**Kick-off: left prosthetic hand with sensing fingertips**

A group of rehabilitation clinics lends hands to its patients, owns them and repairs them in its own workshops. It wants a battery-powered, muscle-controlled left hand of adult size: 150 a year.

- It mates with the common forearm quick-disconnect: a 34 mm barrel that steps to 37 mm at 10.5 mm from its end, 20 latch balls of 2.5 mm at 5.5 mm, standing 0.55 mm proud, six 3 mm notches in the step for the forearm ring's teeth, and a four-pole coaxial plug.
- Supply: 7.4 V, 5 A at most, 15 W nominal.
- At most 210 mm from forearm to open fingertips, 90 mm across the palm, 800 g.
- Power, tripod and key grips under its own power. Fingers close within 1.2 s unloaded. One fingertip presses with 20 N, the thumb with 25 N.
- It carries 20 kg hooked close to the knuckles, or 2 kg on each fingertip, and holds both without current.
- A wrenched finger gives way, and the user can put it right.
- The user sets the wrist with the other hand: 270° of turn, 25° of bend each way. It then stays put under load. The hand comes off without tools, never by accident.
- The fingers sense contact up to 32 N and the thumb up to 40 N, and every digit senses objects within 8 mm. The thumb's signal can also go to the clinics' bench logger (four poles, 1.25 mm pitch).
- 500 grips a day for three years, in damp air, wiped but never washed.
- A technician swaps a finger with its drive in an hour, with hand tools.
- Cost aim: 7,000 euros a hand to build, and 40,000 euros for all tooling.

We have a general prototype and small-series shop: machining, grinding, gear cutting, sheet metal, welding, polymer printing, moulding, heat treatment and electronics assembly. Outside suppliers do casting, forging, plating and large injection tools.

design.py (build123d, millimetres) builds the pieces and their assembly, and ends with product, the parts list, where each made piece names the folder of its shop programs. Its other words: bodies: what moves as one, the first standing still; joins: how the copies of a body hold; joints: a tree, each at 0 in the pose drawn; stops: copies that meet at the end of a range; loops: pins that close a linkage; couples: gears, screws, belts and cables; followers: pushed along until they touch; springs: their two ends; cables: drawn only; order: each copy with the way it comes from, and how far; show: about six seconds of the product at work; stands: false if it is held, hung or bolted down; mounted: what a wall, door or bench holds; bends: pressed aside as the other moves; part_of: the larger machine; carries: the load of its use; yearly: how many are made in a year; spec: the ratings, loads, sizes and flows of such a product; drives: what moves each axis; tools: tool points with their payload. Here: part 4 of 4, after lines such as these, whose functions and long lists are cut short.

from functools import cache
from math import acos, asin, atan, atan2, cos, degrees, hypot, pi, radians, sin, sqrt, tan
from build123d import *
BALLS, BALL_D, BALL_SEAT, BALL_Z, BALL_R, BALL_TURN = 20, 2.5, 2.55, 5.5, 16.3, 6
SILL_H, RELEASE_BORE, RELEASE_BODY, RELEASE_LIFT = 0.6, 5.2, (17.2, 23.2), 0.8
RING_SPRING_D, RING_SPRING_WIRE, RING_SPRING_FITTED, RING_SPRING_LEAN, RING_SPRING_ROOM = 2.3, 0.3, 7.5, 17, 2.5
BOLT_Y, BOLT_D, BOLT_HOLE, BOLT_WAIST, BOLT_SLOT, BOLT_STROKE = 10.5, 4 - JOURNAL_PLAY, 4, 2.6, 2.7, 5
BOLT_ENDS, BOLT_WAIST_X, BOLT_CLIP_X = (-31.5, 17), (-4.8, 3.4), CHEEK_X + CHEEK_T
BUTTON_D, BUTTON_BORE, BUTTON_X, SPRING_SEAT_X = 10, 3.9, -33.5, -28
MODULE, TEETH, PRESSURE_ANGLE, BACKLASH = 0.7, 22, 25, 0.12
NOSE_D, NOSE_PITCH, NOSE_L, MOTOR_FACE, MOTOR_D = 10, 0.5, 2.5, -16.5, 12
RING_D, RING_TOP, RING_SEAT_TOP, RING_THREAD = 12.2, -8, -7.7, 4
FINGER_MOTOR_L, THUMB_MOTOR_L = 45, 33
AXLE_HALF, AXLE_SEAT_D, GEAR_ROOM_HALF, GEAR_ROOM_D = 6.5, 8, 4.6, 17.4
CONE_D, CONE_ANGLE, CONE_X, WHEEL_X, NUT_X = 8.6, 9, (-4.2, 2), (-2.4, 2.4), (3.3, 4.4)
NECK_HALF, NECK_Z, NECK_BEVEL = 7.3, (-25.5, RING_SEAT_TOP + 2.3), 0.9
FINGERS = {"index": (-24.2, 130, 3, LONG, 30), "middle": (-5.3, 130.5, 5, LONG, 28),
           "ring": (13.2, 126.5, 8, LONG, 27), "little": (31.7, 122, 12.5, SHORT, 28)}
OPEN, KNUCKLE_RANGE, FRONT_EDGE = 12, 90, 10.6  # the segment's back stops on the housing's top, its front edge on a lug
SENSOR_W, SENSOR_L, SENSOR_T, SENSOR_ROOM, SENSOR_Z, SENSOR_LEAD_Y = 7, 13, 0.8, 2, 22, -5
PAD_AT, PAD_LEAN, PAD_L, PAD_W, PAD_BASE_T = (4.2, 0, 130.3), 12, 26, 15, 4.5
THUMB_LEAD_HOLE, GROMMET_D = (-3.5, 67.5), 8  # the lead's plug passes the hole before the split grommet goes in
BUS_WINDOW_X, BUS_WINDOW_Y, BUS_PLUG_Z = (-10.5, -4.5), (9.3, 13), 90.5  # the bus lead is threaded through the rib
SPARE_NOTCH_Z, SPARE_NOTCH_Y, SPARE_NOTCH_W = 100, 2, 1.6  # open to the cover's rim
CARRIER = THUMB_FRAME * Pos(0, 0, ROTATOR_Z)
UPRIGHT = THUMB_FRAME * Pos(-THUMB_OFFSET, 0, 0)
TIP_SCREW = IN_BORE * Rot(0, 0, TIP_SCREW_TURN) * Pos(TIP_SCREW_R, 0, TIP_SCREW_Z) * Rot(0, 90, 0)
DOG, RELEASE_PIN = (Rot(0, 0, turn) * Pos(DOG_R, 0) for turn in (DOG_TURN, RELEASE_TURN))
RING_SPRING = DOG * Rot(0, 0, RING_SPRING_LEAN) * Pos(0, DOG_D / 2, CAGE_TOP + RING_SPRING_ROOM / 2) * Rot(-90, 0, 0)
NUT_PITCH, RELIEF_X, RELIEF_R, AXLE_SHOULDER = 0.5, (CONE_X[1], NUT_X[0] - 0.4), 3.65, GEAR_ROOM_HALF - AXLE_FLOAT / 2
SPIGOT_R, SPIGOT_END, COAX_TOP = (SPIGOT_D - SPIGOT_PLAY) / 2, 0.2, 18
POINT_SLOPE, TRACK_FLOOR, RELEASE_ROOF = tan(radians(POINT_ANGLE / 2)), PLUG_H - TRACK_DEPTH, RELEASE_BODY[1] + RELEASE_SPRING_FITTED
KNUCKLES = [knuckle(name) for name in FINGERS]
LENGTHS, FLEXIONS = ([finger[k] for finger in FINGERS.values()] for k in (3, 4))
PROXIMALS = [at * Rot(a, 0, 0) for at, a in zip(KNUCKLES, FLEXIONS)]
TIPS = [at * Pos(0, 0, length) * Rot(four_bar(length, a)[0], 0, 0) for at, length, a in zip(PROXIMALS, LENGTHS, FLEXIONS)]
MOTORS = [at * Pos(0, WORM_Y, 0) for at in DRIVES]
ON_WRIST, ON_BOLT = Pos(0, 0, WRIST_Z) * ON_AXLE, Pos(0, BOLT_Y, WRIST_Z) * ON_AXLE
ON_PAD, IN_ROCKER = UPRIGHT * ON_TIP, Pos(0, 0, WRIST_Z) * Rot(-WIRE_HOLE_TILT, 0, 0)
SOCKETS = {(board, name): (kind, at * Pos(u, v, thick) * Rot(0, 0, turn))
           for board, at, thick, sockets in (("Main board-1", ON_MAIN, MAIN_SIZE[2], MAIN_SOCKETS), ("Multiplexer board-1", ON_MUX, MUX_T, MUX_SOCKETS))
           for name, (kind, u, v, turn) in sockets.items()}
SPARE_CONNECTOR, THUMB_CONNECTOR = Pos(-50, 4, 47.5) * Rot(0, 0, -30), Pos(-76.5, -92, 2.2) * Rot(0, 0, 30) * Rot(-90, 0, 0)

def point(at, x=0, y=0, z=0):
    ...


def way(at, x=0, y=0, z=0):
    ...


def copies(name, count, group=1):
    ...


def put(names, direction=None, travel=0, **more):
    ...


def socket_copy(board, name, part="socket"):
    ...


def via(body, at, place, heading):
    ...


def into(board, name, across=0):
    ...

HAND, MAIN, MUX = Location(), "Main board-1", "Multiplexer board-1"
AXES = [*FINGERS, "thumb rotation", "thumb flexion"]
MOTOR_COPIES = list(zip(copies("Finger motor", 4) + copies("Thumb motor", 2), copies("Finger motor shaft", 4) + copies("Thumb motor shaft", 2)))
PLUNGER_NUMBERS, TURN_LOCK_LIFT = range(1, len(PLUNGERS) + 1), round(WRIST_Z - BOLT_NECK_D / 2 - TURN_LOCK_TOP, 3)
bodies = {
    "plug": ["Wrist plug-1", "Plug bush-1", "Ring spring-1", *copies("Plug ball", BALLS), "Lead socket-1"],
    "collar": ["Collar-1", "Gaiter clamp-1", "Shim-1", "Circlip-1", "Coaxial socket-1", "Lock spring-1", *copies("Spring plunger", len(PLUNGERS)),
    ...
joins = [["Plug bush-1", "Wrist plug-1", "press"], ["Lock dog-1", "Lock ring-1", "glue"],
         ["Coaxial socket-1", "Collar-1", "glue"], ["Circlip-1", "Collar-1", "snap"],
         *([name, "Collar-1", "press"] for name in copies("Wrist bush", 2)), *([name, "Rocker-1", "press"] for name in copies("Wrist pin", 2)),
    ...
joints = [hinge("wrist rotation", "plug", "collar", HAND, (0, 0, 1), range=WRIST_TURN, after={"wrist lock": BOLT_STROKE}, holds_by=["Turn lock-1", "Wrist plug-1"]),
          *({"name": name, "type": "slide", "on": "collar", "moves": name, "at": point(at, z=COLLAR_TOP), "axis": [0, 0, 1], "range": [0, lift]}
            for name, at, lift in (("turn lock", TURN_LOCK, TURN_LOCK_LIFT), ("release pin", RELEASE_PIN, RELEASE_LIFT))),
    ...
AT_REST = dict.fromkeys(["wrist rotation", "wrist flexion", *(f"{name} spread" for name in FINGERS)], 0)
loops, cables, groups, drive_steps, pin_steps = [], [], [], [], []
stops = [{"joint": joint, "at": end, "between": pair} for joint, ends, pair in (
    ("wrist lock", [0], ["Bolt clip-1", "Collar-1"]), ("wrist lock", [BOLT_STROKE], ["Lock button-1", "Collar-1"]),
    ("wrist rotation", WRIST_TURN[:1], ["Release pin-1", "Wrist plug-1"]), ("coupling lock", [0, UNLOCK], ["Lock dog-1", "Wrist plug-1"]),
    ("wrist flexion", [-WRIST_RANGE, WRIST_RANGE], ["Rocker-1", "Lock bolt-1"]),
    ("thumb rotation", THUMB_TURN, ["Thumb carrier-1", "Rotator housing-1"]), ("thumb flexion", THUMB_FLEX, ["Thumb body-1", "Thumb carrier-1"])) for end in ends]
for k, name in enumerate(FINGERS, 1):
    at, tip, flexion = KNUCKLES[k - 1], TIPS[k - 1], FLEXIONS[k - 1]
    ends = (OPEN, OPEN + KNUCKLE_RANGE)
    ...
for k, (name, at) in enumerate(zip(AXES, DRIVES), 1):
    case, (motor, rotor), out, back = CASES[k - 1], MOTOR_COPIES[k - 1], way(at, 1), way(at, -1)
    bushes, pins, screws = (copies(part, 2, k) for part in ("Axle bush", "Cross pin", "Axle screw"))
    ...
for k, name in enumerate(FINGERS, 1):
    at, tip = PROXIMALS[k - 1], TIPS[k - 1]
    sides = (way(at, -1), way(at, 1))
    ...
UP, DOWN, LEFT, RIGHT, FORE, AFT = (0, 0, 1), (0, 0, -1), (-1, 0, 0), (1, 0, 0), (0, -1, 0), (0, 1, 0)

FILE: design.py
groups += [
    {"group": "flexion drive", "steps": [*drive_steps[5], put("Thumb tip-1", UP, 15), *(put(name, way(UPRIGHT * TIP_SCREW, z=1), 8) for name in ("Insert-5", "Tip screw-1"))]},
    {"group": "thumb unit", "steps": [*drive_steps[4], put("Thumb carrier-1", way(CARRIER, -1), 20), *pin_steps[4], put("@flexion drive", way(CARRIER, -1, 0, 0.5), 30), *pin_steps[5]]},
    {"group": "thumb sensor", "steps": [put("Pad carrier-1"), put("Sensor board-5", way(ON_PAD, z=1), 6), put("Thumb pad-1", way(ON_PAD, z=1), 6)]},  # cast in place
    *({"group": board[:-2].lower(), "steps": [put(board), put([socket_copy(*key) for key in SOCKETS if key[0] == board], FORE, 6)]} for board in (MAIN, MUX)),
    {"group": "back", "steps": [put("Back cover-1"), put(copies("Insert", 4), FORE, 25), put("Keypad-1", FORE, 30), put("@main board", FORE, 25), put("@multiplexer board", FORE, 25),
                                put(copies("Board screw", 4), FORE, 25),
                                *({"put": [socket_copy(*key, "plug")], "path": [[3.02 * v for v in way(at, y=-1)], [0, -25, 0]]} for key, (_, at) in SOCKETS.items())]},
    {"group": "frame", "steps": [put("Chassis-1"), put("Grommet-1", FORE, 8), put("@thumb unit", LEFT, 70), put(copies("Frame screw", 5)[2:], AFT, 25),
                                 *(put(f"@{name} finger", way(at, z=1), 80) for name, at in zip(FINGERS, KNUCKLES)), put(copies("Spread screw", 4), FORE, 15), put("Finger mount-1", AFT, 20)]},
    {"group": "push bolt", "steps": [put("Lock bolt-1"), put("Lock button-1", LEFT, 16), put("Lock spring-1", RIGHT, 46)]},
    {"group": "rocker", "steps": [put("Rocker-1"), put("Cable sleeve-1", way(IN_ROCKER, z=1), 20)]},
    {"group": "lock ring", "steps": [put("Lock ring-1"), put("Lock dog-1", UP, 5)]},
    {"group": "wrist", "steps": [put("Collar-1"), put("Wrist bush-1", LEFT, 10), put("Wrist bush-2", RIGHT, 10), put("Coaxial socket-1", DOWN, 20),
                                 *(put([f"Spring plunger-{k}", f"Plunger ball-{k}"], UP, 28) for k in PLUNGER_NUMBERS),
                                 put("@rocker", UP, 20), put("Wrist pin-1", LEFT, 14), put("Wrist pin-2", RIGHT, 14), put("@push bolt", LEFT, 35), put("Bolt clip-1", UP, 12),
                                 *(put(name, DOWN, 36) for name in ("Turn lock-1", "Release spring-1", "Release pin-1")), put("Thrust washer-1", DOWN, 20)]}]

order = [*groups, put("Wrist plug-1"), *(put(name, path=[[4 * v for v in way(at, -1)], [0, 0, -8]]) for name, at in zip(copies("Plug ball", BALLS), PolarLocations(BALL_R, BALLS, BALL_TURN))),
         put("Plug bush-1", DOWN, 18), put("Ring spring-1", DOWN, 12), put("@lock ring", DOWN, 18),
         put("@wrist", UP, 20), put("Shim-1", DOWN, 6), put("Circlip-1", DOWN, 6),
         put("@frame", UP, 25), put(copies("Frame screw", 2) + copies("Spine screw", 2), FORE, 30), put("Palm shell-1", FORE, 80), put(copies("Palm screw", 5), FORE, 20), put("Palm pad-1", FORE, 60),
         put(copies("Cover spacer", 3), AFT, 30), put("@back", AFT, 40), put(copies("Cover washer", 3), AFT, 10), put(copies("Cover screw", 3), AFT, 40),
         put("Heel gaiter-1", DOWN, 85, in_place="opened"), put("Thumb gaiter-1", UP, 110, in_place="opened"),  # closed sleeves, stretched over wrist and thumb
         put("Gaiter clamp-1", DOWN, 28), put("@thumb sensor", way(ON_PAD, z=1), 3), put("Lead plug-1", LEFT, 20), put("Lead socket-1", UP, 10)]

# Rails: 7.4 V, 5 A, from the socket's protected pack and power switch through the coaxial socket to the main board's 5 A fuse. Each of its two power lugs
#   carries two AWG 24 leads of equal length, and each lead has a 3 A pole of its own (cables 1 to 4): 2.4 A a pole in a power grip;
#   3.3 V, 0.15 A, from the main board's regulator for the controller, encoders and sensors.
# Inputs: the two muscle electrodes on a twin core, cable 5; three keys on the main board, of which the middle one stops all bridges through a latch, past the controller.
# Motors: one bridge of a DRV8833 and one resettable fuse each, limited to 2 A (fingers) or 1 A (thumb). The controller shares the 5 A out:
#   in a power grip each finger gets 1.2 A and 1.5 N m, which the thumb's clutch holds. Each tag of a finger motor carries two AWG 28 leads, each to a 1 A pole
#   of its own: two red, two black and a four-core encoder ribbon (cables 6 to 25). A thumb motor has one red, one black and its ribbon (26 to 31).
#   The worms lock themselves: no brakes. Each axis finds its zero on its open stop, at every start and whenever the hand opens fully.
# Sensors: a four-core ribbon from each fingertip to the multiplexer (cables 32 to 35), and its bus to the main board (36). The thumb's sensor (38 to 41)
#   ends in a socket, which takes the plug of the multiplexer's outside lead (37) or that of the bench logger.
# The cast silicone also runs round each sensor's wires and takes their pull; the wires' ways are drawn empty
# Slack: 12 mm in a bight inside each finger, 6 mm over the thumb's rotator. Every lead to the back cover lies in a service loop, about 50 mm long,
#   so that it is plugged while the cover stands open.
RED, DARK, GREY = "red rubber", "black rubber", "grey rubber"
MOTOR_LEADS = ((-0.8, RED), (0, DARK), (0.8, GREY))
# lead: finish, and its pole's place across the plug
SUPPLY_LEADS = ((RED, 3.75), (RED, 2.25), (DARK, 0.75), (DARK, -0.75), (GREY, -3))
FINGER_LEADS = ((RED, -3.5), (RED, -2.5), (DARK, -1.5), (DARK, -0.5), (GREY, 2))


def cable(d, finish, *points):
    cables.append({"d": d, "finish": finish, "through": points})


def u_turn(centre, radius, heading, across, at=HAND):
    """A half circle in the palm, entered along heading."""
    centre, heading, across = Vector(centre), Vector(heading), Vector(across)
    return [via("palm", at, centre + side * radius, along) for side, along in ((-across, heading), (heading, across), (across, -heading))]


for k, ((finish, pole), place) in enumerate(zip(SUPPLY_LEADS, PolarLocations(1, len(SUPPLY_LEADS), -108))):
    u, v, _ = place.position
    lane, layer = k // 2, 1.2 * (k % 2) - 0.6
    cable(1 if finish == GREY else 1.1, finish, via("collar", HAND, (u, v - 3.2, COAX_TOP), (0, -0.2, 1)), via("collar", HAND, (u - 0.6, v - 5.2, 24.2), UP),
          via("palm", IN_ROCKER, (u, v, -8), (0.05, 0.05, 1)), via("palm", IN_ROCKER, (u, v, 6), UP), via("palm", HAND, (-5.5, 8.6 + v, 47.2 + u), (-1, 0.2, 0.4)),
          *u_turn((-20.5, 9.6, 50 + layer), 6.8 - 1.4 * lane, LEFT, AFT), via("palm", HAND, (pole - 5.8, 15.4 - 0.8 * lane, 46.4 + layer), (1, -0.5, 0)), into(MAIN, "supply", pole))
for name, at in zip(FINGERS, MOTORS):
    end, (_, (x, y, z), _) = MOTOR_FACE - FINGER_MOTOR_L, into(MAIN, name)
    inward = 1 if name in ("index", "middle") else -1
    for k, (finish, pole) in enumerate(FINGER_LEADS):
        u = 0.7 * (2 - k)
        cable(0.7, finish, via(f"{name} knuckle", at, (u, 2, end), DOWN), *u_turn((u, 4.4, end), 2.4, DOWN, AFT, at)[1:],
              *u_turn((x - 2.4 * inward, 7.1, 82), 3.7 - u * inward, UP, (inward, 0, 0)), *u_turn((x + pole, y - 2.4, z - 2.6), 2.4, DOWN, AFT), into(MAIN, name, pole))
for u, finish in MOTOR_LEADS:
    cable(0.7, finish, via("palm", MOTORS[4], (4.6, u, MOTOR_FACE - THUMB_MOTOR_L + 2), (1, 0, 1.4)), via("palm", MOTORS[4], (7, u, -39), (0.15, 0, 1)),
          *u_turn((-10, 4.6, 62.8), 3.2 - u, LEFT, AFT), via("palm", HAND, (-3, 8.4 - u, 63), (1, 0.4, 0.2)), into(MAIN, "thumb rotation", 1.4 * u))
for u, finish in MOTOR_LEADS:
    x, z = THUMB_LEAD_HOLE
    cable(0.7, finish, via("thumb", UPRIGHT, (u, 4.6, 109.5), (0, 1, -1)), via("thumb", UPRIGHT, (u, 7.2, 101), DOWN), via("thumb", UPRIGHT, (u, 7.6, 90), DOWN),
          via("thumb", UPRIGHT, (u, 8.4, 83), DOWN), via("thumb", UPRIGHT, (5 + u / 2, 8.4, 76.4 + u), (1, -0.1, -0.6)), via("thumb", UPRIGHT, (10.6, 6 + u, 73.7), (1, -0.6, -0.3)),
          via("carrier", CARRIER, (-18, 3 + u, 17.4), (1, 0, -0.2)),
          via("carrier", CARRIER, (-4, 3 + u / 2, 21 + u), (1, -0.4, 0)), via("palm", HAND, (-12, -18, z + u), (1, 0, -0.3)), via("palm", HAND, (x, -13.5, z + u), AFT),
          via("palm", HAND, (x, -7, z + u), AFT), via("palm", HAND, (-10, 0.6 + u, 64.8), LEFT), *u_turn((-26, 4.4, 64.8), 3.8 - u, LEFT, AFT), into(MAIN, "thumb flexion", -1.4 * u))
for name, at, segment, tip, length, loop, side in zip(FINGERS, KNUCKLES, PROXIMALS, TIPS, LENGTHS, (-30, -31, -28.5, -25), (1, 1, 1, 0.2)):
    valley, (_, (x, y, z), _) = -NECK_HALF - 1.2, into(MUX, name)
    cable(0.5, DARK, via(f"{name} tip", tip, (0, -0.8, SENSOR_Z + SENSOR_LEAD_Y), (0, 0.5, -1)), via(f"{name} tip", tip, (0, 0.2, 9), (0, 0.1, -1)),
          via(f"{name} tip", tip, (0, 3.7, 1), DOWN), via(f"{name} proximal", segment, (-1.6, 2, length - 7.8), (-0.4, 0, -1)),
          *(via(f"{name} proximal", segment, *bight) for bight in (((-3, -1, 21), (0, -1, -0.4)), ((-3, -4.7, 18), DOWN), ((-3, -2, 15.3), AFT), ((-3.4, 4.6, 16), AFT))),
          via(f"{name} proximal", segment, (-6, 7.6, 10.5), DOWN), via(f"{name} knuckle", at, (-6, 9.5, 0), DOWN), via(f"{name} knuckle", at, (valley, 9.5, -9), DOWN),
          *u_turn((valley, 12, loop), 2.5, DOWN, AFT, at), via("palm", at, (valley, 16.4, -19.5), (0, 0.3, 1)), via("palm", HAND, (x - 2 * side, y - 2 + 1.6 * side, z + 3.2), (side, 1.2 - side, 0)), into(MUX, name))
cable(0.7, GREY, via("palm", SOCKETS[MAIN, "bus"][1], (-1, -4.15, 1.45), FORE), via("palm", HAND, (-4, 9.8, 80.5), (0, -0.3, 1)),
      via("palm", HAND, (sum(BUS_WINDOW_X) / 2, BUS_WINDOW_Y[0] + 0.8, BUS_PLUG_Z - 1), UP), into(MUX, "bus"))
cable(1.2, DARK, via("palm", SPARE_CONNECTOR, (0, 0, 0), UP), via("palm", HAND, (-44, SPARE_NOTCH_Y, 94.5), UP), via("palm", HAND, (-38.5, SPARE_NOTCH_Y, SPARE_NOTCH_Z), RIGHT),
      via("palm", HAND, (-36.5, SPARE_NOTCH_Y, SPARE_NOTCH_Z), RIGHT), into(MUX, "spare"))
for u, loose in ((-1.5, 0), (-0.5, 1.2), (0.5, 3), (1.5, 4)):
    cable(0.6, DARK, via("thumb", ON_PAD, (SENSOR_LEAD_Y, u, PAD_BASE_T), DOWN), via("thumb", ON_PAD, (-7.7, 0.8 * u, 1.8), LEFT), via("thumb", ON_PAD, (-12.4, 0.8 * u, 1.7), (-1, 0, -0.1)),
          via("thumb", ON_PAD, (-14.4, 0.7 * u, -2.4), (0.4, 0.2, -1)), via("thumb", HAND, (-67, -23.5 + 0.8 * u, 128), (-0.4, 0.1, -1)),
          via("plug", HAND, (-87.5 - loose * 0.9, -24 + loose * 0.5 + 0.5 * u, 70), (-0.3, -0.2, -1)),
          via("plug", HAND, (-89 - loose * 0.7, -58 + u, 20), (0.2, -0.9, -1)), via("plug", THUMB_CONNECTOR, (-1.25 * u, 0, 0), DOWN))

BLACK, RUBBER, CREAM, PALE = "#2b2724 plastic", "#171516 plastic", "#dcc27c plastic", "#ddd3b8 plastic"
ANODISED = "#232122 anodised"
MADE = {"Wrist plug": ("stainless steel 420", "blackened steel"), "Lock ring": ("stainless steel 420", "stainless steel"), "Ring spring": ("stainless steel 304", "stainless steel"),
        "Square pin": ("stainless steel 420", "stainless steel"), "Axle bush": ("phosphor bronze", "bronze"), "Plug bush": ("acetal (POM)", "black plastic"), "Collar": ("aluminium 6061-T6", ANODISED),
        "Gaiter clamp": ("acetal (POM)", BLACK), "Cover spacer": ("stainless steel 304", "stainless steel"),
        "Turn lock": ("stainless steel 420", "stainless steel"), "Release pin": ("stainless steel 420", "stainless steel"), "Release spring": ("spring steel", "zinc steel"),
        "Rocker": ("aluminium 7075-T6", ANODISED), "Lock bolt": ("stainless steel 420", "stainless steel"),
        "Lock button": ("acetal (POM)", "black plastic"), "Lock spring": ("spring steel", "zinc steel"), "Chassis": ("aluminium 7075-T6", ANODISED),
        "Knuckle housing": ("aluminium 7075-T6", ANODISED), "Rotator housing": ("PA12", BLACK), "Thumb body": ("PA12", BLACK), "Worm": ("stainless steel 420", "stainless steel"),
        "Axle": ("stainless steel 420", "stainless steel"), "Worm wheel": ("nickel-aluminium bronze", "bronze"), "Clutch nut": ("stainless steel 303", "stainless steel"),
        "Motor ring": ("phosphor bronze", "bronze"), "Gear lid": ("aluminium 6061-T6", ANODISED), "Drive arm": ("stainless spring steel 301", "stainless steel"), "Proximal": ("PA12", BLACK), "Short proximal": ("PA12", BLACK),
        "Grip": ("rubber NBR", "#26221f plastic"), "Short grip": ("rubber NBR", "#26221f plastic"), "Link": ("stainless spring steel 301", "blackened steel"),
        "Short link": ("stainless spring steel 301", "blackened steel"), "Pivot sleeve": ("stainless steel 303", "stainless steel"), "Fingertip core": ("PA12", PALE),
        "Fingertip cap": ("silicone", CREAM), "Sensor board": ("FR4", "green plastic"), "Finger mount": ("rubber NR", "black rubber"),
        "Thumb carrier": ("stainless steel 420", "blackened steel"), "Thumb tip": ("PA12", BLACK), "Pad carrier": ("PA12", CREAM), "Thumb pad": ("silicone", CREAM),
        "Palm shell": ("PA12", BLACK), "Palm pad": ("rubber NBR", "#332d27 plastic"), "Back cover": ("PA12", BLACK), "Keypad": ("silicone", "dark grey plastic"),
        "Main board": ("FR4", "green plastic"), "Multiplexer board": ("FR4", "green plastic"), "Heel gaiter": ("rubber CR", RUBBER), "Thumb gaiter": ("rubber CR", RUBBER)}


def thread(male, d, pitch, start, end):
    return {"male": male, "d": d, "pitch": pitch, "from": [0, 0, start], "to": [0, 0, end]}


def unit(name, grams, finish="steel", material="stainless steel 420", **more):
    return {"bought": name, "grams": grams, "finish": finish, "material": material, **more}


FINGER_MOTOR = "DC gear motor 12 mm, 7.4 V, 15300 rpm, 0.6 A rated, 2 A peak, 4 W, planetary 44:1, with encoder"
THUMB_MOTOR = "DC gear motor 10 mm, 7.4 V, 19000 rpm, 0.4 A rated, 1 A peak, 2 W, planetary 103:1, with encoder"
PLUNGER = "spring plunger M4 x 9 with ball, strong spring, 12 to 18 N"
NOSE = [thread(True, NOSE_D, NOSE_PITCH, MOTOR_FACE, MOTOR_FACE + NOSE_L)]
pieces = {name: {"folder": name.lower().replace(" ", "_"), "material": material, "finish": finish} for name, (material, finish) in MADE.items()}
pieces["Axle"]["threads"] = [thread(True, AXLE_SEAT_D, NUT_PITCH, RELIEF_X[1], AXLE_SHOULDER)]
pieces["Motor ring"]["threads"] = [thread(False, NOSE_D, NOSE_PITCH, MOTOR_FACE, MOTOR_FACE + RING_THREAD - 1.5 * NOSE_PITCH)]
pieces["Clutch nut"]["threads"] = [thread(False, AXLE_SEAT_D, NUT_PITCH, *NUT_X)]
pieces |= {name: {"bought": size} for name, size in {
    "Plug ball": "BALL 2.5", "Wrist pin": "ISO2338 4x12", "Bolt clip": "DIN6799 3.2", "Frame screw": "ISO4762 M2.5x8",
    "Spine screw": "ISO4762 M2.5x12", "Tip screw": "ISO4026 M2x5", "Palm screw": "ISO4762 M1.6x12", "Cover screw": "ISO4762 M2x30",
    "Cover washer": "ISO7089 M2", "Insert": "INSERT M2x3", "Board screw": "ISO7045 M2x4", "Lock dog": "ISO2338 1.5x12"}.items()}
for name in ("Tip screw", "Palm screw", "Cover screw"):
    pieces[name]["finish"] = "blackened steel"
pieces |= {
    "Finger motor": unit(FINGER_MOTOR, 25, threads=NOSE), "Finger motor shaft": unit(FINGER_MOTOR, 0.5),
    "Thumb motor": unit(THUMB_MOTOR, 16, threads=NOSE), "Thumb motor shaft": unit(THUMB_MOTOR, 0.5),
    "Top bush": unit("sintered bronze bush 4x7x3", 0.5, "bronze", "sintered bronze"),
    "Foot bearing inner": unit("thrust ball bearing F5-10M 5x10x4", 0.6), "Foot bearing outer": unit("thrust ball bearing F5-10M 5x10x4", 0.6),
    "Disc spring": unit("disc spring DIN 2093 15 x 8.2 x 0.8", 0.75, material="spring steel"),
    "Link pin": unit("hardened pin 2 x 8, knurled at one end", 0.2), "Cross pin": unit("hardened pin 2 x 10, knurled at one end", 0.25),
    "Shim": unit("shim washer DIN 988 18 x 25 x 1", 1.8, material="spring steel"), "Thrust washer": unit("polymer thrust washer 18 x 24 x 1", 0.25, "black plastic", "acetal (POM)"),
    "Axle screw": unit("ultra-low-head screw M3x4", 0.35, "blackened steel", "stainless steel 304", threads=[thread(True, 3, 0.5, 0, -4)]),
    "Spread screw": unit("low-head shoulder screw 4 x 3.5, M3", 0.7, threads=[thread(True, 3, 0.5, -3.5, -7.3)]),
    "Housing screw": unit("countersunk hexagon socket screw M1.6x5", 0.09, "blackened steel", "stainless steel 304", threads=[thread(True, 1.6, 0.35, -0.7, -5)]),
    "Lid screw": unit("countersunk thread-forming screw for plastics 1.6 x 6", 0.1, "blackened steel", "stainless steel 304", threads=[thread(True, 1.6, -0.64, -0.7, -6)]),
    "Pivot screw": unit("ultra-low-head screw M4x6", 0.8, "stainless steel", "stainless steel 304", threads=[thread(True, 4, 0.7, 0, -6)]),
    "Wrist bush": unit("sintered bronze bush 4x6x6", 0.6, "bronze", "sintered bronze"),
    "Grommet": unit("split cable grommet 3 x 8 x 4", 0.3, "black rubber", "rubber EPDM"), "Cable sleeve": unit("slit silicone cable sleeve 4 x 5", 0.15, "white plastic", "silicone"),
    "Circlip": unit("circlip DIN 471 18 x 1.2", 1.1, "blackened steel", "spring steel"),
    "Spring plunger": unit(PLUNGER, 0.6, threads=[thread(True, 4, 0.7, 9, 0)]), "Plunger ball": unit(PLUNGER, 0.06),
    "Coaxial socket": unit("coaxial socket for prosthetic wrists, 4 poles, 7.4 V 6 A", 6, "black plastic", "PBT-GF30"),
    "Finger socket": unit("socket JST SM08B-SRSS-TB, 1 A a pole", 0.12, "white plastic", "PA6"), "Finger plug": unit("keyed plug JST SHR-08V-S, 1 A a pole", 0.06, "white plastic", "PA6"),
    "Thumb socket": unit("socket JST SM06B-SRSS-TB, 1 A", 0.1, "white plastic", "PA6"), "Thumb plug": unit("keyed plug JST SHR-06V-S, 1 A", 0.05, "white plastic", "PA6"),
    "Sensor socket": unit("socket JST SM04B-SRSS-TB, 1 A", 0.08, "white plastic", "PA6"), "Sensor plug": unit("keyed plug JST SHR-04V-S, 1 A", 0.04, "white plastic", "PA6"),
    "Supply socket": unit("socket Molex Pico-Lock 504050-0691, 3 A a pole", 0.2, "black plastic", "PA6"),
    "Supply plug": unit("keyed plug Molex Pico-Lock 504051-0601, 3 A a pole", 0.1, "black plastic", "PA6"),
    "Lead plug": unit("keyed wire-to-wire plug Molex PicoBlade 51021-0400, 4 poles at 1.25 mm", 0.1, "#e8dfc8 plastic", "PA6"),
    "Lead socket": unit("wire-to-wire socket with pins Molex PicoBlade 51047-0400, 4 poles at 1.25 mm", 0.25, "#e8dfc8 plastic", "PA6")}


def curl(angle, names=tuple(FINGERS)):
    return {name: angle - FINGERS[name][4] for name in names}


GRIPS_SHOWN = [(curl(OPEN) | {"thumb flexion": -18}, 0.7),  # open hand
               ({"thumb rotation": 62, "thumb flexion": -28}, 1.2),
               (curl(58, ("index", "middle")) | curl(98, ("ring", "little")) | {"wrist lock": BOLT_STROKE}, 1),  # tripod grip
               ({"wrist rotation": -45}, 0.7),
               (curl(OPEN), 1),
               ({"thumb rotation": 0, "thumb flexion": -8, "wrist lock": 0}, 1.2),
               (curl(90) | {"wrist lock": BOLT_STROKE}, 0.8),  # key grip
               ({"wrist flexion": 15}, 0.4),
               ({"wrist flexion": 0}, 0.4),
               (dict.fromkeys([*FINGERS, "wrist lock"], 0), 0.7),
               ({"thumb flexion": 0}, 0.2)]

product = {
    "name": "Prosthetic left hand with sensing fingertips",
    "yearly": 150,
    "pieces": pieces,
    "bodies": bodies,
    "joins": joins,
    "joints": joints,
    "loops": loops,
    "couples": [{"follows": f"{name} worm", "drive": name, "ratio": -TEETH, "between": [f"Worm-{k}", f"Worm wheel-{k}"]} for k, name in enumerate(AXES, 1)],
    "followers": [*({"joint": f"detent {k}", "between": [f"Plunger ball-{k}", "Wrist plug-1"], "toward": -1} for k in PLUNGER_NUMBERS),
                  *({"joint": name.lower(), "between": [f"{name}-1", "Wrist plug-1"], "toward": -1} for name in ("Turn lock", "Release pin")),
                  {"joint": "coupling lock", "between": ["Lock dog-1", "Release pin-1"], "toward": -1}],
    "stops": stops,
    "springs": [{"copy": "Lock spring-1", "from": ["bolt", point(ON_BOLT, z=SPRING_SEAT_X)], "to": ["collar", point(ON_BOLT, z=-BOLT_CLIP_X)]},
                {"copy": "Release spring-1", "from": ["release pin", point(RELEASE_PIN, z=RELEASE_BODY[1])], "to": ["collar", point(RELEASE_PIN, z=RELEASE_ROOF)]},
                {"copy": "Ring spring-1", "from": ["lock ring", point(RING_SPRING)], "to": ["plug", point(RING_SPRING, z=RING_SPRING_FITTED)]}],
    "bends": [*(["Finger mount-1", name] for name in copies("Finger motor", 4)),
              # Each gaiter is soft (30 Shore A), fast at both ends and folds between them: the heel's from the clamp to the shells,
              # the thumb's from the heel gaiter to the thumb. Each is listed with one body and swings with it
              *(["Heel gaiter-1", name] for name in ("Collar-1", "Gaiter clamp-1", "Wrist plug-1", *bodies["bolt"], "Thumb carrier-1", "Thumb body-1")),
              *(["Thumb gaiter-1", name] for name in ("Thumb carrier-1", "Rotator housing-1", "Gaiter clamp-1"))],
    # A greased worm of 5 degrees lead has a friction angle of 7.5: it locks itself, and passes 0.39 of the work, 0.35 with its bushes.
    # Fingers: 9.2 mNm at 2 A x 44 x 0.81 x 22 x 0.35 = 2.5 N m, 23 N at an open fingertip. Thumb: 3.7 mNm at 1 A x 103 x 0.73 x 22 x 0.35 = 2.1 N m, 30 N.
    # The peak flows only while a grip tightens; the worms then hold it, and the payload, without current.
    "drives": [{"joint": name, "by": motor, **({"rated": 0.75, "peak": 2.5, "speed": 95} if name in FINGERS else {"rated": 0.8, "peak": 2.1, "speed": 50})}
               for name, motor in zip(AXES, MOTOR_COPIES)],
    "tools": [*({"on": f"Fingertip cap-{k}", "at": point(tip, 0, -5, 28), "payload_kg": 2} for k, tip in enumerate(TIPS, 1)),
              {"on": "Thumb pad-1", "at": point(ON_PAD, z=10), "payload_kg": 2}],
    "cables": cables,
    "order": order,
    "show": [{"move": AT_REST | move, "seconds": seconds} for move, seconds in GRIPS_SHOWN],
    "carries": [{"on": ["Fingertip cap-2"], "newtons": 32, "way": way(TIPS[1], y=1)}, {"on": ["Thumb pad-1"], "newtons": 40, "way": way(UPRIGHT, -1)},
                {"on": ["Chassis-1"], "newtons": 500}],
    "stands": False,
    "mounted": ["Wrist plug-1"],
    "part_of": "forearm prosthesis",
    "spec": {"grams": 730, "volts": 7.4, "watts": 15},
}
